A firm that rents machines to fruit growers wants a driverless cart that runs between tree rows and blows pesticide into the crowns as mist, so that nobody walks in the spray. The cart follows a route sent by phone, and it also carries canisters or picked fruit on a railed deck.

Customers handle it carelessly. It meets trunks, low branches, mud and spray, and it is washed between hires. The firm's own mechanics must be able to clean, adjust and repair it with hand tools. A cart with no power must still roll, so that it can be winched up a trailer ramp. Anyone beside it must be able to stop the drive and the spray by hand.

Four carts should share one trailer that carries 750 kg. The firm already owns 48 V chargers that give 20 A, and the cart must use them.

| Need | Target or limit |
|---|---|
| Volume | 100 a year |
| Cost to build | at most €9,000 |
| Length, width, height | at most 1,700 × 1,000 × 1,650 mm |
| Empty mass | at most 180 kg |
| Load on the deck | 120 kg |
| Spray liquid on board | at least 20 l |
| Spray rate | adjustable up to 3 l/min |
| Mist height | at least 4 m |
| Work on one charge | 3.5 h, with stops to refill |
| Speed | at least 4.5 km/h |
| Slopes, fully loaded | 15° in any direction; 20° on a ramp |
| Circle needed to turn round | at most 2.1 m |
| Ground clearance | at least 80 mm |
| Protection | IP54 |
| Person leaning on any bar that invites it | 300 N |

## Design

**Turning in a headland**

The 2.1 m circle decides the running gear. With steered front wheels at 35° and a wheelbase of 740 mm, the rear axle's centre runs on a radius of 740/tan 35° = 1,057 mm, and the front corner sweeps a circle of about 3.5 m. So I fix all four wheels and turn by driving the two sides against each other. The rear guard is then the farthest point, and the circle is about 1.82 m.

The price is scrubbing tyres. I reckon with 350 kg all up. The wheels stand 740 mm apart lengthwise and 676 mm across. At a grip of 0.6, one side needs 0.6 × 1,717 N × 370/501 × 0.165 m = 125 N·m. I add about 25 for rolling and chain losses, which makes 150. At a grip of 0.8 it is about 190.

Four hub motors would need four drivers, brakes and encoders. One motor a side needs two of each, and if a wheel hangs in the air its partner still gets all the torque. The cost limit settles it: two motors, with chains to the wheels.

Each is a 48 V, 1 kW servo motor giving 3.2 N·m lasting and 6.4 peak. A 25:1 planetary reducer and sprockets of 15 and 22 teeth make 36.7:1. Less a tenth for losses, that is 105 N·m lasting and 210 peak a side. At 3,000 rpm the 330 mm tyres run at 5.1 km/h. A 15° climb takes 73 N·m a side plus about 22 for rolling, which is 95 of 105. That margin rests on a guessed rolling drag, so a long climb under full load must be tested for heat. The 20° ramp takes about 119, and turning takes more, so both draw on the peak rating. The 4 N·m spring brakes hold 147 N·m a side, against 97 on the ramp.

**Two long motors in a narrow tub**

Reducer, motor, brake and encoder add up to 279 mm, and there are 282 mm between the inner walls. The motors can't lie end to end, so they lie side by side, about 115 mm apart. The right drive is the left one turned half round, so every piece serves both sides. Each motor therefore sits off centre, with one chain of 68 pitches and one of 86.

If one chain carries everything at peak, it pulls 144 N·m/30.5 mm = 4.7 kN. An 08B chain breaks at 17.8 kN. The reducer's taper roller bearings allow 4.8 kN at the outer chain, but a reducer that loses less than 8% would exceed that. So the peak current must be limited or stronger bearings found. Idlers clamped at both ends take up wear, and a covered window in each side wall reaches them.

A wheel carries 860 N at rest. At three times that, acting 124 mm outside the outer bearing, the 30 mm C45 shaft sees 320 N·m, or 121 MPa. The hub sits on a keyed 1:10 cone, and the rims are bolted from two equal halves, so a mechanic can change a tyre with hand tools.

**Keeping mud out and knocks off**

An open tube frame would need separate boxes round chains and electronics to reach IP54. A folded tub of 3 mm S235 is frame and housing in one. Its floor is 100 mm up: any higher and it closes on the chains, which pass 11 mm above it. An upper box with a 2 mm roof carries the deck. At 100 carts a year, moulds or castings for the body would cost too much each, so the body is laser cut, bent and welded. That asks for flat pieces and plain bends.

The bumper is 30 mm tube on two arms that stand in front of the tub's inner walls. A dead cart winched up the ramp pulls about 1.5 kN. In the middle of a 288 mm span that is 108 N·m, or 94 MPa. A knob on the rear panel opens both brakes by wire, without current.

The deck rests on 40 × 20 mm runners over the box's sides, with 20 mm square tubes reaching outward. With 600 N spread over one overhang, three of these share 62 N·m, about 34 MPa each.

**Air for the mist**

The fan needs 3.4 N·m at 6,500 rpm, or 2.3 kW. Over 3.5 h that is 8 kWh, more than three extra 25 kg batteries. The mass limit rules it out. I buy the complete power head of a knapsack mist blower, with its two-stroke engine, and hang it on rubber mounts behind the tub. A servo works the throttle.

The jet stands about 0.7 m above the tank's floor. The fan's tips run at 102 m/s, good for perhaps 7 kPa, which only just lifts water that far. So a 24 V diaphragm pump feeds the jet through a solenoid valve and a metering cock.

The tank is rotationally moulded polyethylene, because that tool is cheap enough for 100 a year. A stainless plate inside clamps its floor to the seat. The air tube is plain polyethylene pipe with a nozzle printed in PA12, which needs no tool for its tapering bend. The tube turns by hand in a sealed socket.

**Seeing and stopping**

Two satellite antennas 930 mm apart give position and heading. A 4G router takes the route from the phone; how well the cart follows it between trees is to be tested. The antennas' beam stands on two 80 × 40 × 3 mm posts. Posts and beam are aluminium, to save mass high up. A branch that pushes 300 N at the beam's top puts 285 N·m into a post at its upper bolts, 31 MPa the weak way even if the other post doesn't help. A stereo camera on the front post and two ultrasonic sensors beside its foot look ahead.

Three stop buttons on the beam, one at the rear and one on each side, and the brake knob, open a safety relay. It cuts the drivers' torque and drops the contactor, brakes, pump, valve and ignition relay. The engine stops if that relay loses its feed, so a torn feed lead stops it too.

**Leads and hoses**

The 48 V, 50 Ah battery stands low in front and balances the sprayer. Its 100 A fuse sits on the pole. Motor cables stay in the middle bay, away from the chains, and leads to the beam run inside the posts. The sprayer's leads share one sealed socket. The liquid hose passes a cock and a strainer, so the strainer can be cleaned under a full tank.

**Building and repairing**

Bearings, sprockets, shafts and seals go into the welded tub first, then idlers, motors and chains, then wheels and bumper. The upper box and deck follow, then posts and sprayer. The wired electronics tray and the battery are lowered through two roof hatches, and the beam and the air tube come last. To reach the battery, a mechanic takes out 8 deck screws and 12 cover screws. That is slow, but it keeps water out.

**Check against the brief**

- Cost: not costed, so parts and labour must be added up before release. Two drives instead of four, a bought power head and a body without moulds serve it; aluminium, stronger drives, strips and safety sensors count against it.
- Size: met, 1,538 × 890 × 1,464 mm.
- Mass: missed. I estimate 203 kg, about half of it in the steel tub and the wheel drives. The trailer then takes three carts, not four. I keep the 3 mm steel for the knocks, so at least 23 kg, and whatever strips and stronger drives add, must come out elsewhere: the upper box and the deck with its railing have to be aluminium, which costs more and is weaker at its welds, so their loads must be worked out again, and a new weight sum must show what else.
- Deck load: met for the frame's tubes in steel: all 1,177 N on one overhang give about 67 MPa, against 235 at yield. The runners' hold on the 2 mm roof with all the load on one side, and the sag of the 3 mm aluminium hatch, are to be tested.
- Liquid: met, about 25 l. At full rate that lasts 8 minutes, so the deck will carry refills. Only the ride stirs the mix, and about 0.2 l stays behind.
- Spray rate: to be tested; the cock is rated to 3.3 l/min and the pump to 4.
- Mist height: to be tested. The nozzle serves the right side only, so each alley needs two passes.
- Work on a charge: to be tested. At a mean 600 W, 3.5 h takes 2.1 of 2.4 kWh. The engine needs petrol in between.
- Charger: met for the current, through a 20 A socket with its own 25 A fuse. Whether the chargers' end voltage suits a LiFePO4 battery must be asked of the firm.
- Speed: met, 5.1 km/h.
- Slopes: driving straight met by calculation, with 119 of 210 N·m at peak on the ramp; turning on the spot on a 15° slope can ask for more than the peak torque: at a grip of 0.8 up to 0.8 × 1,717 N × cos 15° × 0.165 m + 25 = 244 N·m a side with the weight shared evenly, and more on the lower side, against 210. That is a miss until stronger motors and reducers are found that fit the tub, and is then to be tested; lower gearing would cost too much speed. Across a slope of 15° the cart stands while its centre of gravity is below 338/tan 15° = 1,261 mm. With all the deck load on the lower overhang, 117 mm of the 338 are lost and the limit is 825 mm. That is met: tub, drives and battery, about 125 kg, lie below 410 mm, so the rest may average 1,050 mm, and nearly all of it lies lower. The air hose's clip hangs lowest behind the wheels and leaves about 25° for the ramp; whether the contact strips clear it too must still be checked. Tipping on the ramp is to be tested.
- Turning: met without the rear contact strip, 1.82 m; whether the strip stays inside 2.1 m must still be checked, and how warm the motors get is to be tested.
- Clearance: 98 mm under the drain plugs, so met while the tyres sink less than 18 mm.
- IP54: to be tested.
- Leaning: met in the steel tubes, whose S235 yields at 235 MPa. The worst are the air tube's stay, at about 167 MPa with a level push on its free end, and the rear guard, at about 125 MPa with one leg taking everything. The 3 mm walls behind the feet of guard and bumper, the railing's welds to the 1.5 mm deck plate, the posts' welded aluminium flanges, and a push high on the plastic air tube are to be tested.
- Bumper ends: they yield at about 1.2 kN, while the drive can push 2.5 kN. A crash there bends the bumper, which comes off with four bolts. A person must not take that push: bumper and rear guard need contact strips that reach across the wheels, open the safety relay and give way while the cart brakes. From 5.1 km/h down a 15° slope the brakes' 1,780 N, less 889 N of weight, take 350 kg × (1.41 m/s)²/(2 × 891 N) = 0.39 m, but the length limit leaves 162 mm for both strips, so sensors rated to protect people must slow the cart before it can touch anyone ahead, and backwards or in turns it must always go that slowly; the speed has to be worked out from the strips' give and the brakes' delay.
- Rolling without power: the brake knob allows it; the pull needed to turn the gears is to be tested.
- Stopping by hand: met at the rear and on both sides, where the buttons are. With a side button on the left only, one would have to reach over the beam from the right.

The model that follows doesn't have the strips, the slowing down, the aluminium box and deck or the stronger drives yet. I won't release it before the strips and the slowing down are in; mass and drive must be settled before the series.

design.py (build123d, millimetres) builds the pieces and their assembly, and ends with product, the parts list, where each made piece names the folder of its shop programs. Its other words: bodies: what moves as one, the first standing still; joins: how the copies of a body hold; joints: a tree, each at 0 in the pose drawn; stops: copies that meet at the end of a range; couples: gears, screws, belts and cables; rolls: how it runs on the floor; cables: drawn only; order: each copy with the way it comes from, and how far; show: about six seconds of the product at work; along: threaded on before the wire is fixed; carries: the load of its use; yearly: how many are made in a year; spec: the ratings, loads, sizes and flows of such a product; drives: what moves each axis; tools: tool points with their payload; tolerances: datums, sizes and fits that matter, by piece. Part 1 of 5:

FILE: design.py
"""Orchard spraying robot cart: a skid-steered carrier with a sensor gantry and a mist blower on its tail.

The front is toward -y, the robot's left toward +x. The right half of the drive is the left half turned half round.
"""
import math
from contextlib import contextmanager
from functools import cache

from build123d import *


CLEAR = {3: 3.4, 4: 4.5, 5: 5.5, 6: 6.6, 8: 9, 10: 11}  # clearance holes, ISO 273
SLEEVE_D, SLEEVE_WALL = 10, 1.5  # tube that keeps M6 screws from crushing what they pass through
CLINCH_HOLE = {4: 5.4, 5: 6.4, 6: 8.7}
WELD_HOLE = {8: 10.5, 10: 12.5}  # for the centring collars of weld nuts, DIN 929
RIVET_NUT = (7, 9)  # M5: diameter, and length as set
EDGE_BREAK = 0.4  # on cut edges that a hand meets, where the sheet is too large to tumble

# Wheels
TYRE_D, TYRE_W, TYRE_WALL = 330, 130, 8
GROOVES, GROOVE_W, GROOVE_DEEP = 20, 4, 4
AXLE_Y, AXLE_Z, WHEEL_X = 370, TYRE_D / 2, 338
BEAD_D, RIM_HALF, RIM_D, RIM_T, RIM_FOOT_R, RIM_LIP_R = 152, 45, 176, 2, 8, 4  # 6 inch split rim
STUD_R, PILOT_D, VALVE_Z, VALVE_TURN = 50, 52, 22, 22.5  # four M10 screws stand as studs on a 100 circle
HUB_L, HUB_FLANGE_D, HUB_FLANGE_T, HUB_NOSE = 50, 124, 10, 14
HUB_BORE, TAPER = 27, 0.1  # at the hub's middle: the nut draws it onto a cone of 1:10
HUB_X = WHEEL_X - RIM_T + HUB_NOSE - HUB_L
STUDS = [(STUD_R, 0), (0, STUD_R), (-STUD_R, 0), (0, -STUD_R)]
RIM_SCREWS = [(u * STUD_R / math.sqrt(2), v * STUD_R / math.sqrt(2)) for u in (-1, 1) for v in (-1, 1)]

# Tub
TUB_X, TUB_Y, TUB_LOW, TUB_TOP, TUB_LIP = 235, 505, 100, 320, 25
FLOOR_T, WALL_T = 3, 3
SIDE_X, FLOOR_Z = TUB_X - WALL_T, TUB_LOW + FLOOR_T
INNER_X, INNER_TOP = 141, 298  # the inner walls carry the inner bearings and the motors, and part the chain bays from the middle
BAY_X = INNER_X + WALL_T
TAB_X, TAB_YS, TAB_Z, TAB_W, TAB_L = 116, (-410, -165, 165, 410), 312, 34, 42
PLUG_HOLE = 16  # drains and driver holes are shut by blind grommets
DRAINS = [(x, y) for x in (-187, 0, 187) for y in (-470, 470)]
LEDGE_W, LEDGE_T = 26, 3
TIE_W, TIE_OFF = 30, 95  # flats across the chain bays, over each idler and beside the motor
ACCESS_L, ACCESS_H, ACCESS_Z = 410, 130, 225  # a covered window between the wheels, to oil and set the chains
BOX_SCREW_X, BOX_SCREW_YS = SIDE_X - LEDGE_W / 2, (-350, -80, 80, 350)
BOX_SCREWS = [(s * BOX_SCREW_X, y) for s in (-1, 1) for y in BOX_SCREW_YS]

# Stub shafts
SHAFT_D, SHAFT_PLAY, SHAFT_X, SHAFT_L, SHAFT_THREAD = 30, 0.02, 96, 283, 16
HUB_AT = HUB_X - SHAFT_X
SEAT_FROM, SEAT_TO = HUB_AT + HUB_L / 2 - (SHAFT_D - SHAFT_PLAY - HUB_BORE) / TAPER, HUB_AT + HUB_L - 2
RELIEF_W, RELIEF_D = 3, 13
KEY_W, KEY_H, KEY_SUNK, KEY_PROUD = 8, 7, 4, 3.3  # DIN 6885
SPROCKET_KEY_L, HUB_KEY_L = 25, 40
UNIT_SIDE, UNIT_PITCH, UNIT_FLANGE, UNIT_HUB, UNIT_RING_FROM, UNIT_RING_TO, UNIT_RING_D = 108, 83, 14, 31, 2.1, 40.2, 39.7  # UCF206
UNIT_BOLTS = [(u * UNIT_PITCH / 2, v * UNIT_PITCH / 2) for u in (-1, 1) for v in (-1, 1)]
SEAL_OD, SEAL_W, LEAD_IN = 47, 7, 0.8
CARRIER_D, CARRIER_T, CARRIER_R, CARRIER_HOLE, LAND_D = 88, 9, 35, 8, 30.3  # the land centres the carrier on the shaft, and its screws have room to follow
CARRIER_WASHER_T, CARRIER_SCREWS = 2, [(CARRIER_R, 0), (0, CARRIER_R), (-CARRIER_R, 0), (0, -CARRIER_R)]

# Chains 08B-1, 15 to 22 teeth; they pass 11 over the floor
PITCH, ROLLER_D, TOOTH_W, CHAIN_H, SPROCKET_L = 12.7, 8.51, 7.2, 11.8, 31
CHAIN_PIN_D, CHAIN_PIN_L = 4.45, 17  # ISO 606; the connecting links, whose clips face the other chain, are drawn as plain links
SMALL_N, BIG_N, IDLER_N = 15, 22, 16
SMALL_R, BIG_R, IDLER_R = (PITCH / 2 / math.sin(math.pi / n) for n in (SMALL_N, BIG_N, IDLER_N))
LINKS = (68, 86)  # to the near and to the far wheel
SPROCKET_X = SIDE_X - UNIT_RING_TO - SPROCKET_L
CHAIN_XS = (SPROCKET_X + TOOTH_W / 2, SPROCKET_X + SPROCKET_L - TOOTH_W / 2)
SPROCKET_KEY_X, HUB_KEY_X = SPROCKET_X + SPROCKET_L / 2, HUB_X + HUB_L / 2 - 1

# Idlers: each is clamped between the inner wall and a bar. They take up 1.5 % of the long chain, which is more than a pitch, and 2.5 % of the short one
IDLER_YS, IDLER_SLOT, IDLER_SLOT_W = (-170, 170), (190, 256), 10.5  # the slots' ends above the ground
IDLER_BORE, IDLER_W, IDLER_RING_D, IDLER_SPACER_D, IDLER_SPIGOT = 16, 18.3, 24, 25, 8
IDLER_BAR_X, IDLER_BAR_W = sum(CHAIN_XS) - BAY_X, 40
IDLER_SPACERS = [x - IDLER_W / 2 - BAY_X for x in CHAIN_XS]


def centres(links):
    """Distance between the sprockets at which a chain of so many links is taut."""
    span = links * PITCH / 2
    for _ in range(20):
        lean = math.asin((BIG_R - SMALL_R) / span)
        span = (links - (SMALL_N + BIG_N) / 2 - (BIG_N - SMALL_N) * lean / math.pi) * PITCH / 2 / math.cos(lean)
    return span


SPANS = [centres(n) for n in LINKS]
MOTOR_Y = (SPANS[0] ** 2 - SPANS[1] ** 2) / (4 * AXLE_Y)
MOTOR_Z = AXLE_Z + math.sqrt(SPANS[0] ** 2 - (AXLE_Y + MOTOR_Y) ** 2)
HEADINGS = [math.degrees(math.atan2(AXLE_Z - MOTOR_Z, y - MOTOR_Y)) for y in (-AXLE_Y, AXLE_Y)]
LEANS = [math.degrees(math.asin((BIG_R - SMALL_R) / span)) for span in SPANS]

# Geared motors of frame 80
# The reducer's nose holds taper roller bearings for 5.5 kN at mid-shaft, 4.8 at the outer chain. One chain alone pulls 2.4 kN at rated torque and 4.7 at peak.
RATIO, REDUCER_D, REDUCER_L, REDUCER_FLANGE, REDUCER_PCD = 25, 80, 104, 90, 100
REDUCER_PILOT, REDUCER_NOSE, OUTPUT_D, OUTPUT_L = 80, 12, 22, 52
OUTPUT_KEY_W, OUTPUT_KEY_L, OUTPUT_KEY_SUNK = 6, 25, 3.5  # DIN 6885
SHIM_T, SHIM_PLAY, SUPPORT_RING_D = 2, 0.5, 32  # a shim keeps the reducer's nose clear of the short chain, and a ring as thick keeps the sprocket in line
MOTOR_L, MOTOR_PILOT, MOTOR_PCD, MOTOR_FLANGE, MOTOR_SHAFT = 112, 70, 90, 8, 19
BRAKE_D, BRAKE_L, BRAKE_PCD, BRAKE_FLANGE, ENCODER_L = 87, 42.3, 72, 6, 21
YOKE_Z, YOKE_ARM, YOKE_TURN, LUG_T = 27, 95, 8, 3  # the brake's release lever, and the lug for its wire's sheath
PLATE_T, PLATE_TRAVEL, PLATE_BOLTS = 6, 10, [(u, v) for u in (-60, 60) for v in (-64, 56)]
REDUCER_SCREWS, MOTOR_SCREWS = ([(u * d / math.sqrt(8), v * d / math.sqrt(8)) for u in (-1, 1) for v in (-1, 1)] for d in (REDUCER_PCD, MOTOR_PCD))
BRAKE_SCREWS = [(BRAKE_PCD / 2 * math.cos(math.radians(a)), BRAKE_PCD / 2 * math.sin(math.radians(a))) for a in (90, 210, 330)]

# Bumper
BAR_D, BAR_WALL, BAR_L, BAR_Y, BAR_Z = 30, 2, 750, -620, 152
ARM_D, ARM_X, FOOT_W, FOOT_H, FOOT_T, FOOT_PITCH = 25, 144, 94, 44, 6, 64
ARM_L = -BAR_Y - TUB_Y - FOOT_T  # from the foot to the bar's axis
BUMPER_BOLTS = [(s * ARM_X + u * FOOT_PITCH / 2, BAR_Z) for s in (-1, 1) for u in (-1, 1)]
TOW_W, TOW_L, TOW_T = 130, 84, 6

# Upper box
BOX_Y, BOX_TOP, END_T, SKIN_T, SIDE_T, END_RETURN, BOX_FLANGE = 500, 468, 3, 2, 1.5, 30, 30
WALL_TOP, TONGUE_TOP, PAD_T = BOX_TOP - SKIN_T, 486, 8
SILL_L, SILL_Z = 2 * (TUB_X - END_T), 356  # a square tube behind each post's pad carries the gantry's sway to the corners
HATCH_Y, HATCH_W, HATCH_L, COVER_RIM, COVER_T = 242, 350, 400, 22, 2  # service hatches under the deck
GASKET_T, GASKET_SET = 6, 4  # foam, free and squeezed down to the stops round its screws
COVER_SCREWS = [spot for s in (-1, 1) for k in (-1, 0, 1) for spot in ((s * (HATCH_W + COVER_RIM) / 2, 140 * k), (125 * k, s * (HATCH_L + COVER_RIM) / 2))]
ACCESS_SCREWS = [(y, s * (ACCESS_H + COVER_RIM) / 2) for y in (-190, -65, 65, 190) for s in (-1, 1)]
PANEL_X, PANEL_Z, PANEL_W, PANEL_H, PANEL_PITCH, SENSOR_D, SENSOR_THREAD = 146, 404, 144, 124, 126, 62, 30
PANEL_SEAL_T, PANEL_SEAL_SET, SENSOR_HOLE = 3, 2, 56  # foam behind the panels
PLUG_RISE = 40
ISOLATOR, CHARGER, OUTLET = (172, 410, 50), (-190, 440, 28), (125, 445, 20)  # x, z and thread on the rear panel
BREATHER, RELEASE = (-130, 445, 12), (208, 448, 22)  # a membrane vent, and the knob that opens both brakes for towing
RELEASE_L, RELEASE_STEM, RELEASE_TRAVEL = 45, 24, 13

# Battery and electronics tray
BATTERY_W, BATTERY_L, BATTERY_H, BATTERY_Y = 170, 330, 285, -272
POLES, POLE_H = {"plus": (45, 40), "minus": (-45, 40), "charge": (-45, -40)}, 10
FUSE_L, FUSE_H, FUSE_BAR = 62, 26, 4  # of the fuses that are bolted to the poles
CRADLE_T, CRADLE_H, STRAP_W, STRAP_T = 2, 30, 30, 2
MAT_T, MAT_SET, MAT_RIM = 6, 4, 20  # a foam frame, free and squeezed by the straps
BATTERY_Z = FLOOR_Z + CRADLE_T + MAT_SET
MOUNT_D, MOUNT_H, MOUNT_STUD, MOUNT_TAPPED = 25, 20, 18, 6
TRAY_W, TRAY_L, TRAY_Y, TRAY_T = HATCH_W - 10, HATCH_L - 15, HATCH_Y, 4  # it lifts out through the rear hatch
TRAY_Z = TAB_Z + MOUNT_H + TRAY_T
EAR_T = 4  # of the units that are screwed to the tray
TRAY_UNITS = {  # places on the tray, then the screw holes about each place
    "Servo driver": ([(85, 102), (-85, 102)], [(u, v) for u in (-68, 68) for v in (-40, 40)]),
    "Contactor": ([(141, 222)], [(0, -35), (0, 35)]),
    "Driver fuse": ([(70, 196), (70, 222)], [(-35, 0), (35, 0)]),
    "Branch fuse": ([(70, 248)], [(-35, 0), (35, 0)]),
    "Converter 24 V": ([(-22, 222)], [(-41, 0), (41, 0)]),
    "Converter 12 V": ([(-120, 222)], [(-41, 0), (41, 0)]),
    "Safety relay": ([(-144, 335)], [(0, -50), (0, 50)]),
    "Computer": ([(-52, 335)], [(u, v) for u in (-58, 58) for v in (-35, 35)]),
    "Return bar": ([(0, 168)], [(-55, 0), (55, 0)]),
}
TRAY_SCREWS = [(x + u, y + v) for spots, holes in TRAY_UNITS.values() for x, y in spots for u, v in holes]
BOARD_W, BOARD_L, BOARD_T, BOARD_AT, SPACER_H = 150, 100, 1.6, (92, 335), 10
BOARD_PLUGS = {"supply": (-54, -41), "safety relay": (-32, -41), "contactor": (-8, -41), "left brake": (12, -41), "right brake": (32, -41), "beacon": (52, -41),
               "left driver": (-53, 42), "right driver": (-36, 42), "computer": (-19, 42), "left sensor": (-2, 42), "right sensor": (15, 42), "sprayer": (46, 42)}
BOARD_HOLES = [(u * (BOARD_W / 2 - 5), v * (BOARD_L / 2 - 5)) for u in (-1, 1) for v in (-1, 1)]

# Deck and railing
DECK_X, DECK_Y, DECK_T, DECK_R = 445, 499, 1.5, 100
FRAME, FRAME_WALL, FRAME_R, HOOP_GAP, RUNNER_W = 20, 1.5, 2, 75, 40  # tubes under the deck
FRAME_Z, DECK_Z = BOX_TOP + FRAME / 2, BOX_TOP + FRAME + DECK_T
RUNNER_L, CROSS_L, OUTRIGGER_L = 2 * (DECK_Y - FRAME), 2 * BOX_SCREW_X - RUNNER_W, DECK_X - FRAME - BOX_SCREW_X - RUNNER_W / 2
WELL_X, WELL_Y, WELL_R, PANE_T = 230, 468, 12, 3  # the deck's middle unscrews, over battery and electronics
PANE_TOP = BOX_TOP + FRAME + PANE_T
OUTRIGGER_YS, DECK_SCREW_YS = (-300, 0, 300), (-420, -140, 140, 420)
DECK_SCREWS = [(s * BOX_SCREW_X, y) for s in (-1, 1) for y in DECK_SCREW_YS]
RAIL_D, RAIL_WALL, RAIL_X, RAIL_Y, RAIL_Z, RAIL_R = 22, 1.5, 430, 480, 645, 85
UPRIGHT_D, UPRIGHT_WALL, UPRIGHT_STEPS = 20, 2, (-300, -100, 100, 300)
UPRIGHT_SPOTS = [(RAIL_X, v) for v in UPRIGHT_STEPS] + [(u, v) for u in UPRIGHT_STEPS[2:] for v in (-RAIL_Y, RAIL_Y)]  # of one half
UPRIGHT_VENT, UPRIGHT_VENTS = 6, [(s * x, s * y) for s in (-1, 1) for x, y in UPRIGHT_SPOTS]  # in the plate, under each upright
HOLDER_T, HOLDER_W, HOLDER_FROM, HOLDER_TO = 3, 195, 460, 660

# Gantry
POST_W, POST_D, POST_WALL, POST_LOW, BEAM_Z = 80, 40, 3, 321, 1288
FLANGE_W, FLANGE_H, FLANGE_T = 140, 174, 5
POST_BOLTS = [(x, z) for x in (-58, 58) for z in (338, 474)]
DUCT_Z, DUCT_D, LEAD_D = 436, 24, 12  # cable ways into the posts and out to camera and beacon
CAP_T, CAP_SCREWS, CAP_SLOT = 10, [(u, v) for u in (-28, 28) for v in (-8, 8)], (36, 22)  # on top of each post
POST_Y, POST_H = BOX_Y + FLANGE_T, BEAM_Z - CAP_T - POST_LOW
BEAM_X, BEAM_Y, BEAM_H, BEAM_T = 98, 568, 136, 2
BELLY_X, BELLY_H, CROWN_X, CROWN_H, UPSTAND_H = 65, 26, 83, 13, 52
CROWN_Y = BEAM_Y - 0.8  # the cover ends short of the caps, for the sealant
BEAM_SCREW_YS, BEAM_SCREW_Z = (-510, -170, 170, 510), 41
BEACON_D, BEACON_Z, BEACON_BASE, BEACON_RISE, LENS_WALL = 104, 68, 14, 46, 2.5
BEACON_SCREWS = [(40 * math.cos(math.radians(a)), 40 * math.sin(math.radians(a))) for a in (90, 210, 330)]
ANTENNA_D, ANTENNA_H, ANTENNA_Y, ANTENNA_STUD, COAX_OFF = 166, 40, 465, 15.875, 42  # 5/8-11 UNC survey thread
STOP_Y, STOP_Z, STOP_L, STOP_HOLE = -415, 80, 47, 22.3  # 22 mm panel hole, IEC 60947-5-1
RECEIVER_Y, ROUTER_Y, RADIO_H, RADIO_SCREWS = -200, 60, 34, [(-30, -45), (30, 45)]
CAMERA_Z, CAMERA_W, CAMERA_H, CAMERA_L, EYE_PITCH = 564, 66, 52, 44, 32
CLIP_T, CLIP_H, CLIP_L, CLIP_Z, CLIP_SCREW_ZS = 2, 84, 50, 571, (540, 602)
CAMERA_PIVOT, CAMERA_LOCK = 22, 18  # the pivot from the post, and the locking screw from the pivot

# Sprayer bracket
CHEEK_X, WEB_Y, HAT_X, HAT_LOW, HAT_FOOT_TOP, HAT_T = 88, 596, 130, 130, 310, 3
HAT_BOLTS, HAT_TOP_BOLTS = ([(-113, z), (113, z)] for z in (155, 275))  # the upper two are driven from inside the tub
GUARD_D, GUARD_WALL, GUARD_R, GUARD_Z, GUARD_FOOT = 25, 2, 50, 188, (164, 68, 5)  # a hoop round the petrol tank
GUARD_HALF = [(45, WEB_Y + GUARD_FOOT[2], GUARD_Z), (45, 690, GUARD_Z), (200, 890, 300)]
GUARD_SCREWS = [(u, v) for u in (-70, 70) for v in (-22, 22)]
SEAT_X, SEAT_Z, SEAT_FROM_Y, SEAT_TO_Y, SEAT_H = 94, 618, 555, 790, 24
PUMP_AT, VALVE_AT, SERVO_AT = (552, 370), (552, 220), (552, 430)  # y, z: the first two on the right cheek, the servo on the left
SHEATH_Y, SHEATH_STOP = 586, (24, 24)  # the lug on which the throttle wire's sheath ends
VALVE_SCREWS, SERVO_SCREWS = [(0, -16), (0, 16)], [(u, v) for u in (-5, 5) for v in (-34.85, 14.65)]

# Blower: the power head of a knapsack mist blower, bought complete with engine, fan and elbow
FAN_Y, FAN_Z, IMPELLER_D, BLADES, BLADE_H, BLADE_ROOT, DISC_T = 662, 395, 300, 14, 28, 50, 4
SCROLL_R, SCROLL_STEP, SCROLL_W, SCROLL_EDGE, SHELL = 160, 12, 44, 10, 3
INTAKE_D, GRILLE_BAR, GRILLE_GAP = 124, 2, 4  # slots of 4 keep a fingertip out, ISO 13857
DUCT_BORE, THROAT_Y, ROUND_Y, MOUTH_Y, LAP = 70, -112, -152, -180, 25
MOUTH_X = -(SCROLL_R + 3.5 * SCROLL_STEP) + DUCT_BORE / 2
DRAFT, MOUTH_LEAN, RIM_W = 1, 4, 13
LUG_D, LUG_H, LUG_OUT, LUG_TURNS = 8.4, 15, 6.5, (-110, -65, -25, 25, 65, 110, 145, 178)
FAN_MOUNTS, INSERT_D, INSERT_L = [(u, v) for u in (-55, 55) for v in (-100, 100)], 8.3, 12.7
ENGINE_Y = FAN_Y + SCROLL_W / 2 + SHELL
CRANK_DS, CRANK_NOSE, FAN_HUB_D, FAN_HUB_L, FAN_FLANGE_D, FAN_FLANGE_T = (16.6, 13), 9, 28, 18, 70, 3  # the crank ends in a cone of 1:5

# Air tube and stay
TUBE_X, TUBE_Y, TUBE_D, TUBE_WALL, TUBE_LOW, TUBE_TOP = -315, 600, 63, 3, 400, 1160
TUBE_LEAD_L, TUBE_LEAD_TURN, TUBE_LEAD_RS = 5, 15, (0.5, 5)  # lead-in for the O-ring, rounded at its tip and at its shoulder, ISO 3601-2
TIP_FROM, TIP_R, TIP_TURN, TIP_D, JET_TURN = 1230, 340, 26, 57, 17
SOCKET_D, SOCKET_LOW, SOCKET_FLANGE, SOCKET_FLANGE_T, RING_Z, STOP_SLOT_Z = 80, 335, 114, 8, 415, 450
SOCKET_SCREWS = [(u * 34.5, v * 34.5) for u in (-1, 1) for v in (-1, 1)]
ELBOW_R, ELBOW_NOSE, HOSE_D, HOSE_RIB, HOSE_WALL = 50, 25, 102, 13, 4.4  # the hose is stretched over its spigots
HOSE_RUN = math.hypot(TUBE_X - MOUTH_X, TUBE_Y - FAN_Y)
HOSE_TURN = math.degrees(math.atan2(TUBE_Y - FAN_Y, TUBE_X - MOUTH_X))
HOSE_R, HOSE_Z = HOSE_RUN - ELBOW_R - ELBOW_NOSE, FAN_Z + MOUTH_Y - ELBOW_R
STAY_Y, STAY_Z, STAY_L, STAY_PLATE, STAY_PITCH, GUSSET = POST_Y + POST_D / 2, 762, 338, (36, 200, 6), 172, (32, 38, 4)
STAY_X = -POST_W / 2 - STAY_PLATE[2]
CLAMP_W, CLAMP_PITCH, CLAMP_EAR, CLAMP_GAP = 100, 82, 14, 2
CLAMP_XS = (TUBE_X - CLAMP_PITCH / 2, TUBE_X + CLAMP_PITCH / 2)

# Tank. Rows: height, half width, half depth, fullness, depth of the waist behind the post
TANK_Y, TANK_WALL, WAIST_W = 700, 4, 52
TANK_ROWS = [(0, 125, 74, 3.4, 0), (34, 180, 96, 3.1, 2), (96, 243, 122, 2.8, 16), (162, 272, 134, 2.7, 26), (215, 264, 134, 2.7, 24),
             (250, 236, 128, 2.6, 13), (276, 182, 119, 2.3, 3), (295, 123, 109, 2, 0), (304, 106, 105, 2, 0), (312, 103.5, 103.5, 2, 0)]
TANK_H = TANK_ROWS[-1][0]
FILLER_D, NECK_D, NECK_PITCH, NECK_H = 180, 206, 6, 25.5  # the neck and its coarse thread are moulded with the tank
RIDGE_H, RIDGE_FOOT, RIDGE_CREST, RIDGE_Z, RIDGE_TURNS, RIDGE_PLAY = 2, 3.6, 2, 7, 2.05, 0.3  # of that thread
LID_D, LID_H, LID_T, LID_THREAD_FROM, LID_SEAL_T, LID_SEAL_W = 244, 32, 4, 2, 3, 6.5
SIEVE_H, SIEVE_T = 90, 1.5
VENT_D, VENT_SINK, VENT_HOLE, VENT_HOLES = 4, 8, 2.5, [(-7, 0), (7, 0)]  # an umbrella valve lets air in as the tank empties
SUMP_W, SUMP_L, SUMP_R, SUMP_T = 156, 100, 24, 4  # holds the tank's floor on the seat, and is drawn down onto sleeves
SUMP_SEAL_T, SUMP_SEAL_SET, SUMP_SEAL_W = 5, 4, 8  # a ring round all the floor's holes
SUMP_SLEEVE_D, SUMP_SLEEVE_BORE = 18, 8  # they stand on the tank's floor, so the ring's squeeze is the same at any wall
SUMP_HOLE, SUMP_STUDS = 7, [(u, v) for u in (-58, 0, 58) for v in (-30, 30)]
PORT_D, PORT_L, PORT_BORE, PORTS = 18, 20, 10, [(-36, 14), (36, 14)]  # sockets for the outlet and the drain

LOW, HIGH = (Align.CENTER, Align.CENTER, Align.MIN), (Align.CENTER, Align.CENTER, Align.MAX)
ACROSS = Plane((0, 0, 0), x_dir=(1, 0, 0), z_dir=(0, -1, 0))  # x and z, seen from the front


# Sketches that several pieces use

def bent(points, t, r):
    """Section of a bent sheet: the points run along one face, the metal lies to their left, r is the inside radius."""
    path = [Vector(p) for p in points]
    ways = [(b - a).normalized() for a, b in zip(path, path[1:])]
    lefts = [Vector(-w.Y, w.X) for w in ways]
    mitres = [lefts[0], *[(a + b) / (1 + a.dot(b)) for a, b in zip(lefts, lefts[1:])], lefts[-1]]
    other = [p + m * t for p, m in zip(path, mitres)]
    outside = [a.cross(b).Z > 0 for a, b in zip(ways, ways[1:])]
    with BuildSketch() as section:
        with BuildLine():
            FilletPolyline(*path, radius=[r + t * o for o in outside])
            FilletPolyline(*other, radius=[r + t * (not o) for o in outside])
            Line(path[0], other[0])
            Line(path[-1], other[-1])
        make_face()
    return section.sketch


def circles(d, points, plane=Plane.XY):
    with BuildSketch(plane) as holes:
        with Locations(*points):
            Circle(d / 2)
    return holes.sketch


def half_section(points):
    """Radius and height, to revolve about z."""
    with BuildSketch(Plane.XZ) as section:
        with BuildLine():
            Polyline(*points, close=True)
        make_face()
    return section.sketch


def ring(d, wall, plane=Plane.XY):
    with BuildSketch(plane) as section:
        Circle(d / 2)
        Circle(d / 2 - wall, mode=Mode.SUBTRACT)
    return section.sketch


def square_tube(plane=Plane.XY, width=FRAME):
    with BuildSketch(plane) as section:
        RectangleRounded(width, FRAME, FRAME_R)
        RectangleRounded(width - 2 * FRAME_WALL, FRAME - 2 * FRAME_WALL, FRAME_R - FRAME_WALL, mode=Mode.SUBTRACT)
    return section.sketch


def keyed(d, w, proud):
    """A bore with its keyway toward +x."""
    with BuildSketch() as bore:
        Circle(d / 2)
        Rectangle(d / 2 + proud, w, align=(Align.MIN, Align.CENTER))
    return bore.sketch


def radial(r, turn):
    return Vector(r, 0).rotate(Axis.Z, turn)


def cut_edges(*shapes):
    """The edges of outlines and windows, without those of round holes."""
    return [edge for shape in shapes for edge in shape.edges() if not edge.is_closed]


# Tub and bumper

def make_tub_floor():
    outline = [(TUB_LIP - TUB_Y, TUB_TOP), (-TUB_Y, TUB_TOP), (-TUB_Y, TUB_LOW), (TUB_Y, TUB_LOW), (TUB_Y, TUB_TOP), (TUB_Y - TUB_LIP, TUB_TOP)]
    with BuildPart() as floor:
        extrude(Plane.YZ * bent(outline, FLOOR_T, FLOOR_T), SIDE_X, both=True)
        extrude(circles(WELD_HOLE[10], BUMPER_BOLTS, ACROSS), TUB_Y, mode=Mode.SUBTRACT)
        extrude(circles(WELD_HOLE[8], HAT_BOLTS, ACROSS), -TUB_Y, mode=Mode.SUBTRACT)
        extrude(circles(CLEAR[8] + 1, HAT_TOP_BOLTS, ACROSS), -TUB_Y, mode=Mode.SUBTRACT)
        extrude(circles(PLUG_HOLE, DRAINS), FLOOR_Z, mode=Mode.SUBTRACT)
    return floor.part


def make_side_wall(blank=False):
    with BuildPart() as wall:
        with BuildSketch(Plane.YZ):
            with Locations((0, (TUB_LOW + TUB_TOP) / 2)):
                RectangleRounded(2 * TUB_Y, TUB_TOP - TUB_LOW, 2 * FLOOR_T)
            with Locations((-AXLE_Y, AXLE_Z), (AXLE_Y, AXLE_Z)):
                Circle(SEAL_OD / 2 - 4, mode=Mode.SUBTRACT)  # its rim backs the seal
                with Locations(*UNIT_BOLTS):
                    Circle(CLEAR[10] / 2, mode=Mode.SUBTRACT)
                with Locations(*CARRIER_SCREWS):
                    Circle(CLINCH_HOLE[5] / 2, mode=Mode.SUBTRACT)
            with Locations((0, ACCESS_Z)):
                RectangleRounded(ACCESS_L, ACCESS_H, 15, mode=Mode.SUBTRACT)
                with Locations(*ACCESS_SCREWS):
                    Circle(CLINCH_HOLE[5] / 2, mode=Mode.SUBTRACT)
        extrude(amount=WALL_T)
        if not blank:
            chamfer(cut_edges(wall.faces().sort_by(Axis.X)[-1]), EDGE_BREAK)
    return wall.part


def make_inner_wall():
    with BuildPart() as wall:
        with BuildSketch(Plane.YZ) as blank:
            with Locations((0, (FLOOR_Z + INNER_TOP) / 2)):
                Rectangle(2 * (TUB_Y - FLOOR_T), INNER_TOP - FLOOR_Z)
            chamfer(blank.vertices().group_by(Axis.Y)[0], 10)  # clears the tub's bends and lets the bays drain
            with Locations((-AXLE_Y, AXLE_Z), (AXLE_Y, AXLE_Z)):
                Circle(SHAFT_D / 2 + 8, mode=Mode.SUBTRACT)
                with Locations(*UNIT_BOLTS):
                    Circle(WELD_HOLE[10] / 2, mode=Mode.SUBTRACT)
            with Locations((MOTOR_Y, INNER_TOP)):  # the geared motor drops in here
                RectangleRounded(REDUCER_FLANGE + 4, 2 * (INNER_TOP - MOTOR_Z + PLATE_TRAVEL + 2) + REDUCER_FLANGE, 8, mode=Mode.SUBTRACT)
            with Locations(*[(MOTOR_Y + u, MOTOR_Z + v) for u, v in PLATE_BOLTS]):
                SlotCenterToCenter(2 * PLATE_TRAVEL, CLEAR[8], rotation=90, mode=Mode.SUBTRACT)
            with Locations(*[(y, sum(IDLER_SLOT) / 2) for y in IDLER_YS]):  # the idler bolts' square necks slide in these
                RectangleRounded(IDLER_SLOT_W, IDLER_SLOT[1] - IDLER_SLOT[0] + IDLER_SLOT_W + 4, 2, mode=Mode.SUBTRACT)
        extrude(amount=WALL_T)
        tab = bent([(WALL_T, INNER_TOP - 1), (WALL_T, TAB_Z), (WALL_T - TAB_L, TAB_Z)], WALL_T, WALL_T)
        for y in TAB_YS:
            extrude(ACROSS.offset(-y) * tab, TAB_W / 2, both=True)
        extrude(circles(CLINCH_HOLE[6], [(TAB_X - INNER_X, y) for y in TAB_YS]), TAB_Z, mode=Mode.SUBTRACT)
    return wall.part


def make_tub_ledge():
    with BuildPart() as ledge:
        Box(LEDGE_W, 2 * (TUB_Y - TUB_LIP - 1), LEDGE_T, align=LOW)
        extrude(circles(CLINCH_HOLE[6], [(0, y) for y in BOX_SCREW_YS]), LEDGE_T, mode=Mode.SUBTRACT)
    return ledge.part


def make_bay_tie():
    with BuildPart() as tie:
        Box(SIDE_X - BAY_X, TIE_W, WALL_T, align=LOW)
    return tie.part


def make_idler_bar():
    """It stands between the floor and a tie; heights are from the ground."""
    with BuildPart() as bar:
        with BuildSketch():
            with Locations((0, FLOOR_Z)):
                Rectangle(IDLER_BAR_W, INNER_TOP - WALL_T - FLOOR_Z, align=(Align.CENTER, Align.MIN))
            with Locations((0, sum(IDLER_SLOT) / 2)):
                SlotCenterToCenter(IDLER_SLOT[1] - IDLER_SLOT[0], CLEAR[10], rotation=90, mode=Mode.SUBTRACT)
        extrude(amount=WALL_T)
    return bar.part


def make_bumper_bar():
    with BuildPart() as bar:
        extrude(ring(BAR_D, BAR_WALL, Plane.YZ), BAR_L / 2, both=True)
    return bar.part


def coped_tube(d, wall, length, crossing):
    """A tube along x whose end is notched to a tube along z that crosses at x = length."""
    with BuildPart() as tube:
        extrude(ring(d, wall, Plane.YZ), length - crossing / 4)
        with Locations((length, 0, 0)):
            Cylinder(crossing / 2, 2 * d, mode=Mode.SUBTRACT)
    return tube.part


def make_bumper_arm():
    return coped_tube(ARM_D, BAR_WALL, ARM_L, BAR_D)


def make_bumper_foot():
    with BuildPart() as foot:
        with BuildSketch():
            RectangleRounded(FOOT_W, FOOT_H, 8)
            with GridLocations(FOOT_PITCH, 0, 2, 1):
                Circle(CLEAR[10] / 2, mode=Mode.SUBTRACT)
            Circle(4, mode=Mode.SUBTRACT)  # vents the arm
        extrude(amount=FOOT_T)
    return foot.part


def make_tow_plate():
    with BuildPart() as plate:
        with BuildSketch() as outline:
            Rectangle(TOW_W, TOW_L, align=(Align.CENTER, Align.MIN))
            fillet(outline.vertices().group_by(Axis.Y)[-1], 45)
            fillet(outline.vertices().group_by(Axis.Y)[0], 3)
            with Locations((0, 48)):
                SlotOverall(76, 36, mode=Mode.SUBTRACT)
        extrude(amount=TOW_T)
    return plate.part


# Upper box

def box_end(holes):
    """An end of the upper box, its face on y = 0 toward -y, with a tongue for the post's upper bolts."""
    with BuildPart() as end:
        extrude(Plane.XY.offset(TUB_TOP) * bent([(-TUB_X, END_RETURN), (-TUB_X, 0), (TUB_X, 0), (TUB_X, END_RETURN)], END_T, END_T), WALL_TOP - TUB_TOP, dir=(0, 0, 1))
        with BuildSketch(ACROSS) as tongue:
            with Locations((0, WALL_TOP)):
                Rectangle(FLANGE_W, TONGUE_TOP - WALL_TOP, align=(Align.CENTER, Align.MIN))
            fillet(tongue.vertices().group_by(Axis.Y)[-1], 4)
        extrude(amount=-END_T)
        for d, points in [(CLEAR[8], POST_BOLTS), (DUCT_D, [(0, DUCT_Z)]), *holes]:
            extrude(circles(d, points, ACROSS), -END_T, mode=Mode.SUBTRACT)
    return end.part


PANEL_SCREWS = [(s * PANEL_X + u * PANEL_PITCH / 2, PANEL_Z) for s in (-1, 1) for u in (-1, 1)]


def make_box_front():
    return box_end([(SENSOR_HOLE, [(-PANEL_X, PANEL_Z), (PANEL_X, PANEL_Z)]), (CLINCH_HOLE[5], PANEL_SCREWS)])


def make_box_rear():
    return box_end([(d + 0.5, [(-x, z)]) for x, z, d in (ISOLATOR, CHARGER, OUTLET, BREATHER, RELEASE)])


def make_box_side():
    with BuildPart() as side:
        extrude(ACROSS * bent([(-BOX_FLANGE, 0), (0, 0), (0, WALL_TOP - TUB_TOP)], SIDE_T, SIDE_T), BOX_Y - END_RETURN, both=True)
        extrude(circles(CLEAR[6] + 0.9, [(BOX_SCREW_X - TUB_X, y) for y in BOX_SCREW_YS]), SIDE_T, mode=Mode.SUBTRACT)
    return side.part


HATCHES = [(0, -HATCH_Y), (0, HATCH_Y)]
HATCH_SCREWS = [(u, y + v) for _, y in HATCHES for u, v in COVER_SCREWS]


def make_box_top(blank=False):
    with BuildPart() as top:
        with BuildSketch():
            RectangleRounded(2 * TUB_X, 2 * BOX_Y, 2 * END_T)
            with Locations((0, -BOX_Y), (0, BOX_Y)):  # the tongues and their pads are welded into these notches, all round
                Rectangle(FLANGE_W + 0.6, 2 * (END_T + PAD_T), mode=Mode.SUBTRACT)
            with Locations(*HATCHES):
                RectangleRounded(HATCH_W, HATCH_L, 15, mode=Mode.SUBTRACT)
        extrude(amount=SKIN_T)
        extrude(circles(CLINCH_HOLE[5], HATCH_SCREWS), SKIN_T, mode=Mode.SUBTRACT)
        extrude(circles(CLINCH_HOLE[6], DECK_SCREWS), SKIN_T, mode=Mode.SUBTRACT)
        extrude(circles(PLUG_HOLE, BOX_SCREWS), SKIN_T, mode=Mode.SUBTRACT)  # the driver's way to the tub screws
        if not blank:
            chamfer(cut_edges(top.faces().sort_by(Axis.Z)[-1]), EDGE_BREAK)
    return top.part


def make_post_pad():
    with BuildPart() as pad:
        with BuildSketch():
            with Locations((0, (TUB_TOP + 4 + TONGUE_TOP) / 2)):
                RectangleRounded(FLANGE_W, TONGUE_TOP - TUB_TOP - 4, 4)
        extrude(amount=PAD_T)
        extrude(circles(8, POST_BOLTS), PAD_T, mode=Mode.SUBTRACT)  # M8
        extrude(circles(DUCT_D, [(0, DUCT_Z)]), PAD_T, mode=Mode.SUBTRACT)
    return pad.part


def make_box_sill():
    return frame_tube(SILL_L)


def make_sensor_panel():
    with BuildPart() as panel:
        with BuildSketch():
            RectangleRounded(PANEL_W, PANEL_H, 4)
            Circle(SENSOR_THREAD / 2 + 0.25, mode=Mode.SUBTRACT)
            with GridLocations(PANEL_PITCH, 0, 2, 1):
                Circle(CLEAR[5] / 2, mode=Mode.SUBTRACT)
        extrude(amount=SKIN_T)
    return panel.part


def make_panel_gasket():
    with BuildPart() as gasket:
        with BuildSketch():
            RectangleRounded(PANEL_W, PANEL_H, 4)
            Circle(SENSOR_HOLE / 2, mode=Mode.SUBTRACT)
            with GridLocations(PANEL_PITCH, 0, 2, 1):
                Circle(SLEEVE_D / 2, mode=Mode.SUBTRACT)
        extrude(amount=PANEL_SEAL_T)
    return gasket.part


def cover_plate(width, length, screws, blank):
    """It covers an opening of this width and length."""
    with BuildPart() as cover:
        with BuildSketch():
            RectangleRounded(width + 2 * COVER_RIM, length + 2 * COVER_RIM, 20)
        extrude(amount=COVER_T)
        extrude(circles(CLEAR[5] + 0.5, screws), COVER_T, mode=Mode.SUBTRACT)
        if not blank:
            chamfer(cut_edges(*cover.faces().filter_by(Plane.XY)), EDGE_BREAK)
    return cover.part


def foam_frame(width, length, screws):
    with BuildPart() as gasket:
        with BuildSketch():
            RectangleRounded(width + 2 * COVER_RIM, length + 2 * COVER_RIM, 20)
            RectangleRounded(width, length, 15, mode=Mode.SUBTRACT)
        extrude(amount=GASKET_T)
        extrude(circles(SLEEVE_D, screws), GASKET_T, mode=Mode.SUBTRACT)
    return gasket.part


def make_service_cover(blank=False):
    return cover_plate(HATCH_W, HATCH_L, COVER_SCREWS, blank)


def make_cover_gasket():
    return foam_frame(HATCH_W, HATCH_L, COVER_SCREWS)


def make_chain_cover(blank=False):
    return cover_plate(ACCESS_L, ACCESS_H, ACCESS_SCREWS, blank)


def make_chain_cover_gasket():
    return foam_frame(ACCESS_L, ACCESS_H, ACCESS_SCREWS)


# Battery seat and electronics tray

def make_battery_tray():
    end = BATTERY_L / 2 + 1 + CRADLE_T
    with BuildPart() as tray:
        extrude(Plane.YZ * bent([(-end, CRADLE_H), (-end, 0), (end, 0), (end, CRADLE_H)], CRADLE_T, CRADLE_T), BATTERY_W / 2, both=True)
    return tray.part


def make_battery_mat():
    with BuildPart() as mat:
        with BuildSketch():
            RectangleRounded(BATTERY_W - 4, BATTERY_L - 4, 5)
            RectangleRounded(BATTERY_W - 4 - 2 * MAT_RIM, BATTERY_L - 4 - 2 * MAT_RIM, 5, mode=Mode.SUBTRACT)
        extrude(amount=MAT_T)
    return mat.part


def make_battery_strap():
    side, top, end = BATTERY_W / 2 + 1, BATTERY_Z + BATTERY_H - TAB_Z, TAB_X + 14
    with BuildPart() as strap:
        extrude(ACROSS * bent([(-end, 0), (-side, 0), (-side, top), (side, top), (side, 0), (end, 0)], STRAP_T, STRAP_T), STRAP_W / 2, both=True)
        with BuildSketch():
            with GridLocations(2 * TAB_X, 0, 2, 1):
                SlotCenterToCenter(4, CLEAR[6])
        extrude(amount=STRAP_T, mode=Mode.SUBTRACT)
    return strap.part


TRAY_MOUNTS = [(s * TAB_X, y) for s in (-1, 1) for y in TAB_YS[2:]]
BOARD_POSTS = [(BOARD_AT[0] + u, BOARD_AT[1] + v) for u, v in BOARD_HOLES]


def make_electronics_tray():
    with BuildPart() as tray:
        with BuildSketch():
            RectangleRounded(TRAY_W, TRAY_L, 10)
        extrude(amount=TRAY_T)
        for d, points in [(CLEAR[6] + 0.9, TRAY_MOUNTS), (4, TRAY_SCREWS), (3, BOARD_POSTS)]:  # M4 and M3
            extrude(circles(d, [(x, y - TRAY_Y) for x, y in points]), TRAY_T, mode=Mode.SUBTRACT)
    return tray.part


def make_control_board():
    with BuildPart() as board:
        Box(BOARD_W, BOARD_L, BOARD_T, align=LOW)
        extrude(circles(3.2, BOARD_HOLES), BOARD_T, mode=Mode.SUBTRACT)
    return board.part


# Wheel drive

CARRIER_OUTSIDE = [(CARRIER_D / 2 - 0.5, 0), (CARRIER_D / 2, 0.5), (CARRIER_D / 2, CARRIER_T - 0.5), (CARRIER_D / 2 - 0.5, CARRIER_T)]
CARRIER_BORE = [(SEAL_OD / 2 + LEAD_IN / 2, 0), (SEAL_OD / 2, LEAD_IN), (SEAL_OD / 2, SEAL_W), (LAND_D / 2 + 0.5, SEAL_W), (LAND_D / 2, SEAL_W + 0.5), (LAND_D / 2, CARRIER_T)]  # H8, DIN 3760


def make_seal_carrier():
    """Its face z = 0 lies on the wall."""
    with BuildPart() as carrier:
        revolve(half_section([*CARRIER_OUTSIDE, *CARRIER_BORE[::-1]]), Axis.Z)
        extrude(circles(CARRIER_HOLE, CARRIER_SCREWS), CARRIER_T, mode=Mode.SUBTRACT)
    return carrier.part


def hub_cone(z):
    """Radius and height of the cone, z from the hub's inner face."""
    return HUB_BORE / 2 + TAPER / 2 * (HUB_L / 2 - z), z


SHAFT_R, SEAT_R = (SHAFT_D - SHAFT_PLAY) / 2, hub_cone(SEAT_TO - 1 - HUB_AT)[0]
SHAFT_PROFILE = [(0, 0), (SHAFT_R - 1.5, 0), (SHAFT_R, 4), (SHAFT_R, SEAT_FROM), (SEAT_R, SEAT_TO - 1), (SEAT_R - 1, SEAT_TO),
                 (RELIEF_D / 2, SEAT_TO), (RELIEF_D / 2, SEAT_TO + RELIEF_W), (SHAFT_THREAD / 2, SEAT_TO + RELIEF_W), (SHAFT_THREAD / 2, SHAFT_L - 1.5), (SHAFT_THREAD / 2 - 1.5, SHAFT_L), (0, SHAFT_L)]
KEYWAYS = [(SHAFT_D, -KEY_W, SPROCKET_KEY_X + SPROCKET_KEY_L / 2 - SHAFT_X),  # open at the inner end, where the key slides in
           (HUB_BORE, HUB_KEY_X - HUB_KEY_L / 2 - SHAFT_X, HUB_KEY_X + HUB_KEY_L / 2 - SHAFT_X)]


def make_stub_shaft():
    with BuildPart() as shaft:
        revolve(half_section(SHAFT_PROFILE), Axis.Z)
        for d, start, end in KEYWAYS:
            with BuildSketch(Plane.YZ.offset(d / 2 - KEY_SUNK)):
                with Locations((0, (start + end) / 2)):
                    SlotOverall(end - start, KEY_W, rotation=90)
            extrude(amount=KEY_H, mode=Mode.SUBTRACT)
    return shaft.part


HUB_FACE, HUB_R = HUB_L - HUB_NOSE, PILOT_D / 2 - 0.15
HUB_SEAT = [(hub_cone(0.6)[0] + 0.6, 0), hub_cone(0.6), hub_cone(HUB_L - 0.6), (hub_cone(HUB_L - 0.6)[0] + 0.6, HUB_L)]
HUB_PROFILE = [(HUB_R - 1, 0), (HUB_R, 1), (HUB_R, HUB_FACE - HUB_FLANGE_T), (HUB_FLANGE_D / 2, HUB_FACE - HUB_FLANGE_T), (HUB_FLANGE_D / 2, HUB_FACE), (HUB_R, HUB_FACE),
               (HUB_R, HUB_L - 1), (HUB_R - 1, HUB_L), *HUB_SEAT[::-1]]
HEAD_ROOM = 13  # in the hub's flange, for the heads of the rim screws


def make_wheel_hub():
    with BuildPart() as hub:
        revolve(half_section(HUB_PROFILE), Axis.Z)
        Box(HUB_BORE / 2 + KEY_PROUD, KEY_W, HUB_L, align=(Align.MIN, Align.CENTER, Align.MIN), mode=Mode.SUBTRACT)  # keyway
        extrude(circles(10, STUDS), HUB_L, mode=Mode.SUBTRACT)  # M10
        extrude(circles(HEAD_ROOM, RIM_SCREWS), HUB_L, mode=Mode.SUBTRACT)
    return hub.part


VALVE_HOLE = 10


def make_rim_half():
    with BuildPart() as rim:
        with BuildSketch(Plane.XZ):
            with BuildLine():
                FilletPolyline((PILOT_D / 2, 0), (BEAD_D / 2, 0), (BEAD_D / 2, RIM_HALF), (RIM_D / 2, RIM_HALF), radius=[RIM_FOOT_R + RIM_T, RIM_LIP_R])
                FilletPolyline((PILOT_D / 2, RIM_T), (BEAD_D / 2 - RIM_T, RIM_T), (BEAD_D / 2 - RIM_T, RIM_HALF + RIM_T), (RIM_D / 2, RIM_HALF + RIM_T), radius=[RIM_FOOT_R, RIM_LIP_R + RIM_T])
                Line((PILOT_D / 2, 0), (PILOT_D / 2, RIM_T))
                Line((RIM_D / 2, RIM_HALF), (RIM_D / 2, RIM_HALF + RIM_T))
            make_face()
        revolve(axis=Axis.Z)
        extrude(circles(CLEAR[10], STUDS), RIM_T, mode=Mode.SUBTRACT)
        extrude(circles(CLEAR[6], RIM_SCREWS), RIM_T, mode=Mode.SUBTRACT)
        extrude(circles(VALVE_HOLE, [(0, VALVE_Z)], Plane.YZ.rotated((0, 0, VALVE_TURN))), RIM_D / 2, mode=Mode.SUBTRACT)
    return rim.part


def make_motor_plate():
    (left, low), (right, high) = PLATE_BOLTS[0], PLATE_BOLTS[-1]
    with BuildPart() as plate:
        with BuildSketch():
            with Locations((0, (low + high) / 2)):
                RectangleRounded(right - left + 28, high - low + 28, 12)
            Circle(REDUCER_PILOT / 2, mode=Mode.SUBTRACT)  # H8, for the reducer's pilot
        extrude(amount=PLATE_T)
        chamfer(plate.edges().filter_by(GeomType.CIRCLE).group_by(Axis.Z)[0].sort_by(SortBy.RADIUS)[-1], LEAD_IN)
        extrude(circles(CLEAR[8], PLATE_BOLTS), PLATE_T, mode=Mode.SUBTRACT)
        extrude(circles(CLEAR[6], REDUCER_SCREWS), PLATE_T, mode=Mode.SUBTRACT)
    return plate.part


def make_reducer_shim():
    with BuildPart() as shim:
        with BuildSketch():
            RectangleRounded(REDUCER_FLANGE, REDUCER_FLANGE, 8)
            Circle((REDUCER_PILOT + SHIM_PLAY) / 2, mode=Mode.SUBTRACT)
            with Locations(*REDUCER_SCREWS):
                Circle(CLEAR[6] / 2, mode=Mode.SUBTRACT)
        extrude(amount=SHIM_T)
    return shim.part


SPIGOT_R, NECK_ROOM = IDLER_BORE / 2 - 0.03, (15, 4)  # the counterbore takes the bolt's square neck


def spacer_outside(length):
    """From the face on the wall to the end of the spigot that enters the idler's bearing."""
    r, end = IDLER_SPACER_D / 2, length + IDLER_SPIGOT
    return [(r - 0.3, 0), (r, 0.3), (r, length - 1), (r - 1, length), (SPIGOT_R, length), (SPIGOT_R, end - 0.5), (SPIGOT_R - 0.5, end)]


def idler_spacer(length):
    with BuildPart() as spacer:
        revolve(half_section([(0, 0), *spacer_outside(length), (0, length + IDLER_SPIGOT)]), Axis.Z)
        Hole(IDLER_SLOT_W / 2)
        Cylinder(NECK_ROOM[0] / 2, NECK_ROOM[1], align=LOW, mode=Mode.SUBTRACT)
    return spacer.part


def make_short_spacer():
    return idler_spacer(IDLER_SPACERS[0])


def make_long_spacer():
    return idler_spacer(IDLER_SPACERS[1])


# Deck and railing

def make_deck_plate(blank=False):
    with BuildPart() as plate:
        with BuildSketch():
            RectangleRounded(2 * DECK_X, 2 * DECK_Y, DECK_R)
            RectangleRounded(2 * WELL_X, 2 * WELL_Y, WELL_R, mode=Mode.SUBTRACT)
            with Locations(*UPRIGHT_VENTS):
                Circle(UPRIGHT_VENT / 2, mode=Mode.SUBTRACT)
        extrude(amount=DECK_T)
        if not blank:
            chamfer(cut_edges(*plate.faces().filter_by(Plane.XY)), EDGE_BREAK)
    return plate.part


def make_deck_hatch(blank=False):
    with BuildPart() as hatch:
        with BuildSketch():
            RectangleRounded(2 * (WELL_X - 1), 2 * (WELL_Y - 1), WELL_R - 1)
            with Locations((0, WELL_Y - 45)):
                SlotOverall(90, 26, mode=Mode.SUBTRACT)  # to lift it by
        extrude(amount=PANE_T)
        extrude(circles(CLEAR[6] + 0.4, DECK_SCREWS), PANE_T, mode=Mode.SUBTRACT)
        if not blank:
            chamfer(cut_edges(*hatch.faces().filter_by(Plane.XY)), EDGE_BREAK)
    return hatch.part


HOOP_PATH = [(HOOP_GAP, FRAME / 2 - DECK_Y), (DECK_X - FRAME / 2, FRAME / 2 - DECK_Y), (DECK_X - FRAME / 2, DECK_Y - FRAME / 2), (HOOP_GAP, DECK_Y - FRAME / 2)]

RAIL_PATH = [(0, -RAIL_Y), (RAIL_X, -RAIL_Y), (RAIL_X, RAIL_Y), (0, RAIL_Y)]


def make_deck_hoop():
    with BuildPart() as hoop:
        with BuildLine() as path:
            FilletPolyline(*HOOP_PATH, radius=DECK_R - FRAME / 2)
        sweep(square_tube(Plane.YZ.shift_origin((0, HOOP_PATH[0][1], 0)).offset(HOOP_GAP)), path.line)
    return hoop.part


def sleeve(length):
    with BuildPart() as tube:
        extrude(ring(SLEEVE_D, SLEEVE_WALL), length)
    return tube.part


def make_frame_sleeve():
    return sleeve(FRAME)


def frame_tube(length, holes=(), width=FRAME):
    """Box section along y, with holes right through for its sleeves."""
    with BuildPart() as tube:
        extrude(square_tube(ACROSS, width), length / 2, both=True)
        if holes:
            extrude(circles(SLEEVE_D, [(0, y) for y in holes]), FRAME, both=True, mode=Mode.SUBTRACT)
    return tube.part


PLUG_ROOM = 25  # in the runner's underside, over each grommet in the roof


def make_deck_runner():
    with BuildPart() as runner:
        add(frame_tube(RUNNER_L, DECK_SCREW_YS, RUNNER_W))
        extrude(circles(PLUG_ROOM, [(0, y) for y in BOX_SCREW_YS]), -FRAME, mode=Mode.SUBTRACT)
    return runner.part


def make_deck_cross_tube():
    return frame_tube(CROSS_L)


def make_deck_outrigger():
    return frame_tube(OUTRIGGER_L)


def make_rail():
    with BuildPart() as rail:
        with BuildLine() as path:
            FilletPolyline(*RAIL_PATH, radius=RAIL_R)
        sweep(ring(RAIL_D, RAIL_WALL, Plane.YZ.shift_origin((0, -RAIL_Y, 0))), path.line)
    return rail.part


def make_rail_upright():
    return coped_tube(UPRIGHT_D, UPRIGHT_WALL, RAIL_Z - DECK_Z, RAIL_D)


def make_tube_holder():
    """The ear at the deck's rear right corner; its origin is the air tube's axis."""
    left, front, back = -DECK_X - TUBE_X, HOLDER_FROM - TUBE_Y, HOLDER_TO - TUBE_Y
    right = left + HOLDER_W
    with BuildPart() as holder:
        section = bent([(right, -FRAME - DECK_T), (right, 0), (left, 0), (left, -FRAME - DECK_T)], HOLDER_T, HOLDER_T)
        extrude(ACROSS.offset(-front) * section, back - front, dir=(0, 1, 0))
        with BuildSketch():  # it hugs the deck's corner
            with Locations((-TUBE_X, -TUBE_Y)):
                RectangleRounded(2 * DECK_X, 2 * DECK_Y, DECK_R)
        extrude(amount=-2 * FRAME, mode=Mode.SUBTRACT)
        extrude(circles(TUBE_D + 3, [(0, 0)]), -HOLDER_T, mode=Mode.SUBTRACT)
        extrude(circles(CLEAR[5], SOCKET_SCREWS), -HOLDER_T, mode=Mode.SUBTRACT)
    return holder.part


# Gantry

def post(face_holes, bolts=()):
    """A post with its back on y = 0 and its face toward -y; heights are from the ground."""
    with BuildPart() as tube:
        with BuildSketch():
            with Locations((0, -POST_D / 2)):
                Rectangle(POST_W, POST_D)
                Rectangle(POST_W - 2 * POST_WALL, POST_D - 2 * POST_WALL, mode=Mode.SUBTRACT)
        extrude(amount=POST_H)
        extrude(circles(DUCT_D, [(0, DUCT_Z - POST_LOW)], ACROSS), POST_WALL, mode=Mode.SUBTRACT)
        for d, z in face_holes:
            extrude(circles(d, [(0, z - POST_LOW)], ACROSS.offset(POST_D)), -POST_WALL, mode=Mode.SUBTRACT)
        for z in bolts:
            extrude(circles(CLEAR[6], [(-POST_D / 2, z - POST_LOW)], Plane.YZ), POST_W, mode=Mode.SUBTRACT)
            extrude(circles(SLEEVE_D + 0.2, [(-POST_D / 2, z - POST_LOW)], Plane.YZ), -POST_W, mode=Mode.SUBTRACT)
    return tube.part


STAY_BOLT_ZS = (STAY_Z - STAY_PITCH / 2, STAY_Z + STAY_PITCH / 2)


def make_front_post():
    return post([(LEAD_D, CAMERA_Z), *[(RIVET_NUT[0], z) for z in CLIP_SCREW_ZS]])


def make_rear_post():
    return post([], STAY_BOLT_ZS)


def make_post_sleeve():
    return sleeve(POST_W - POST_WALL)


def make_post_flange():
    with BuildPart() as flange:
        with BuildSketch():
            with Locations((0, POST_LOW + FLANGE_H / 2)):
                RectangleRounded(FLANGE_W, FLANGE_H, 5)
        extrude(amount=FLANGE_T)
        extrude(circles(CLEAR[8], POST_BOLTS), FLANGE_T, mode=Mode.SUBTRACT)
        extrude(circles(DUCT_D, [(0, DUCT_Z)]), FLANGE_T, mode=Mode.SUBTRACT)
    return flange.part


def make_post_cap():
    with BuildPart() as cap:
        with BuildSketch():
            RectangleRounded(POST_W, POST_D, 1)
            SlotOverall(*CAP_SLOT, mode=Mode.SUBTRACT)
        extrude(amount=CAP_T)
        extrude(circles(6, CAP_SCREWS), CAP_T, mode=Mode.SUBTRACT)  # M6
    return cap.part


POST_TOPS = [(0, s * (POST_Y + POST_D / 2)) for s in (-1, 1)]
BEAM_BOLTS = [(u, y + v) for _, y in POST_TOPS for u, v in CAP_SCREWS]
RADIO_BOLTS = [(u, y + v) for y in (RECEIVER_Y, ROUTER_Y) for u, v in RADIO_SCREWS]


def make_beam_tray():
    side = BEAM_X - BEAM_T
    outline = [(-side, UPSTAND_H), (-side, BELLY_H), (-BELLY_X, 0), (BELLY_X, 0), (side, BELLY_H), (side, UPSTAND_H)]
    with BuildPart() as tray:
        extrude(ACROSS * bent(outline, BEAM_T, BEAM_T), BEAM_Y, both=True)
        with BuildSketch():
            with Locations(*POST_TOPS):
                SlotOverall(*CAP_SLOT)
        extrude(amount=BEAM_T, mode=Mode.SUBTRACT)
        extrude(circles(CLEAR[6] + 0.9, BEAM_BOLTS), BEAM_T, mode=Mode.SUBTRACT)
        extrude(circles(CLEAR[4], RADIO_BOLTS), BEAM_T, mode=Mode.SUBTRACT)
        extrude(circles(CLINCH_HOLE[4], [(y, BEAM_SCREW_Z) for y in BEAM_SCREW_YS], Plane.YZ), BEAM_X, both=True, mode=Mode.SUBTRACT)
    return tray.part


BEAM_CROWN = [(BEAM_X, BELLY_H), (BEAM_X, BEAM_H - CROWN_H), (CROWN_X, BEAM_H), (-CROWN_X, BEAM_H), (-BEAM_X, BEAM_H - CROWN_H), (-BEAM_X, BELLY_H)]


def make_beam_cover(blank=False):
    with BuildPart() as cover:
        extrude(ACROSS * bent(BEAM_CROWN, BEAM_T, BEAM_T), CROWN_Y, both=True)
        if not blank:  # both long edges, and the outside of each end, where the chamfer runs on round the bends
            chamfer(cover.edges().filter_by(Axis.Y).group_by(Axis.Z)[0] + cover.edges().filter_by(Axis.X).group_by(Axis.Z)[-1], EDGE_BREAK)
        extrude(circles(CLEAR[4] + 0.7, [(y, BEAM_SCREW_Z) for y in BEAM_SCREW_YS], Plane.YZ), BEAM_X, both=True, mode=Mode.SUBTRACT)
        extrude(circles(STOP_HOLE, [(STOP_Y, STOP_Z)], Plane.YZ), BEAM_X, both=True, mode=Mode.SUBTRACT)
        extrude(circles(ANTENNA_STUD + 0.625, [(0, s * ANTENNA_Y) for s in (-1, 1)]), BEAM_H, mode=Mode.SUBTRACT)
        extrude(circles(18, [(0, s * (ANTENNA_Y - COAX_OFF)) for s in (-1, 1)]), BEAM_H, mode=Mode.SUBTRACT)
    return cover.part


def beam_cap(holes):
    with BuildPart() as cap:
        with BuildSketch() as outline:
            Polygon((-BELLY_X, 0), (BELLY_X, 0), *BEAM_CROWN, align=None)
            fillet(outline.vertices(), 2 * BEAM_T)
        extrude(amount=BEAM_T)
        for d, points in holes:
            extrude(circles(d, points), BEAM_T, mode=Mode.SUBTRACT)
    return cap.part


def make_beam_front_cap():
    return beam_cap([(LEAD_D, [(0, BEACON_Z)]), (CLEAR[4], [(u, BEACON_Z + v) for u, v in BEACON_SCREWS])])


def make_beam_rear_cap():
    return beam_cap([(STOP_HOLE, [(0, STOP_Z)])])
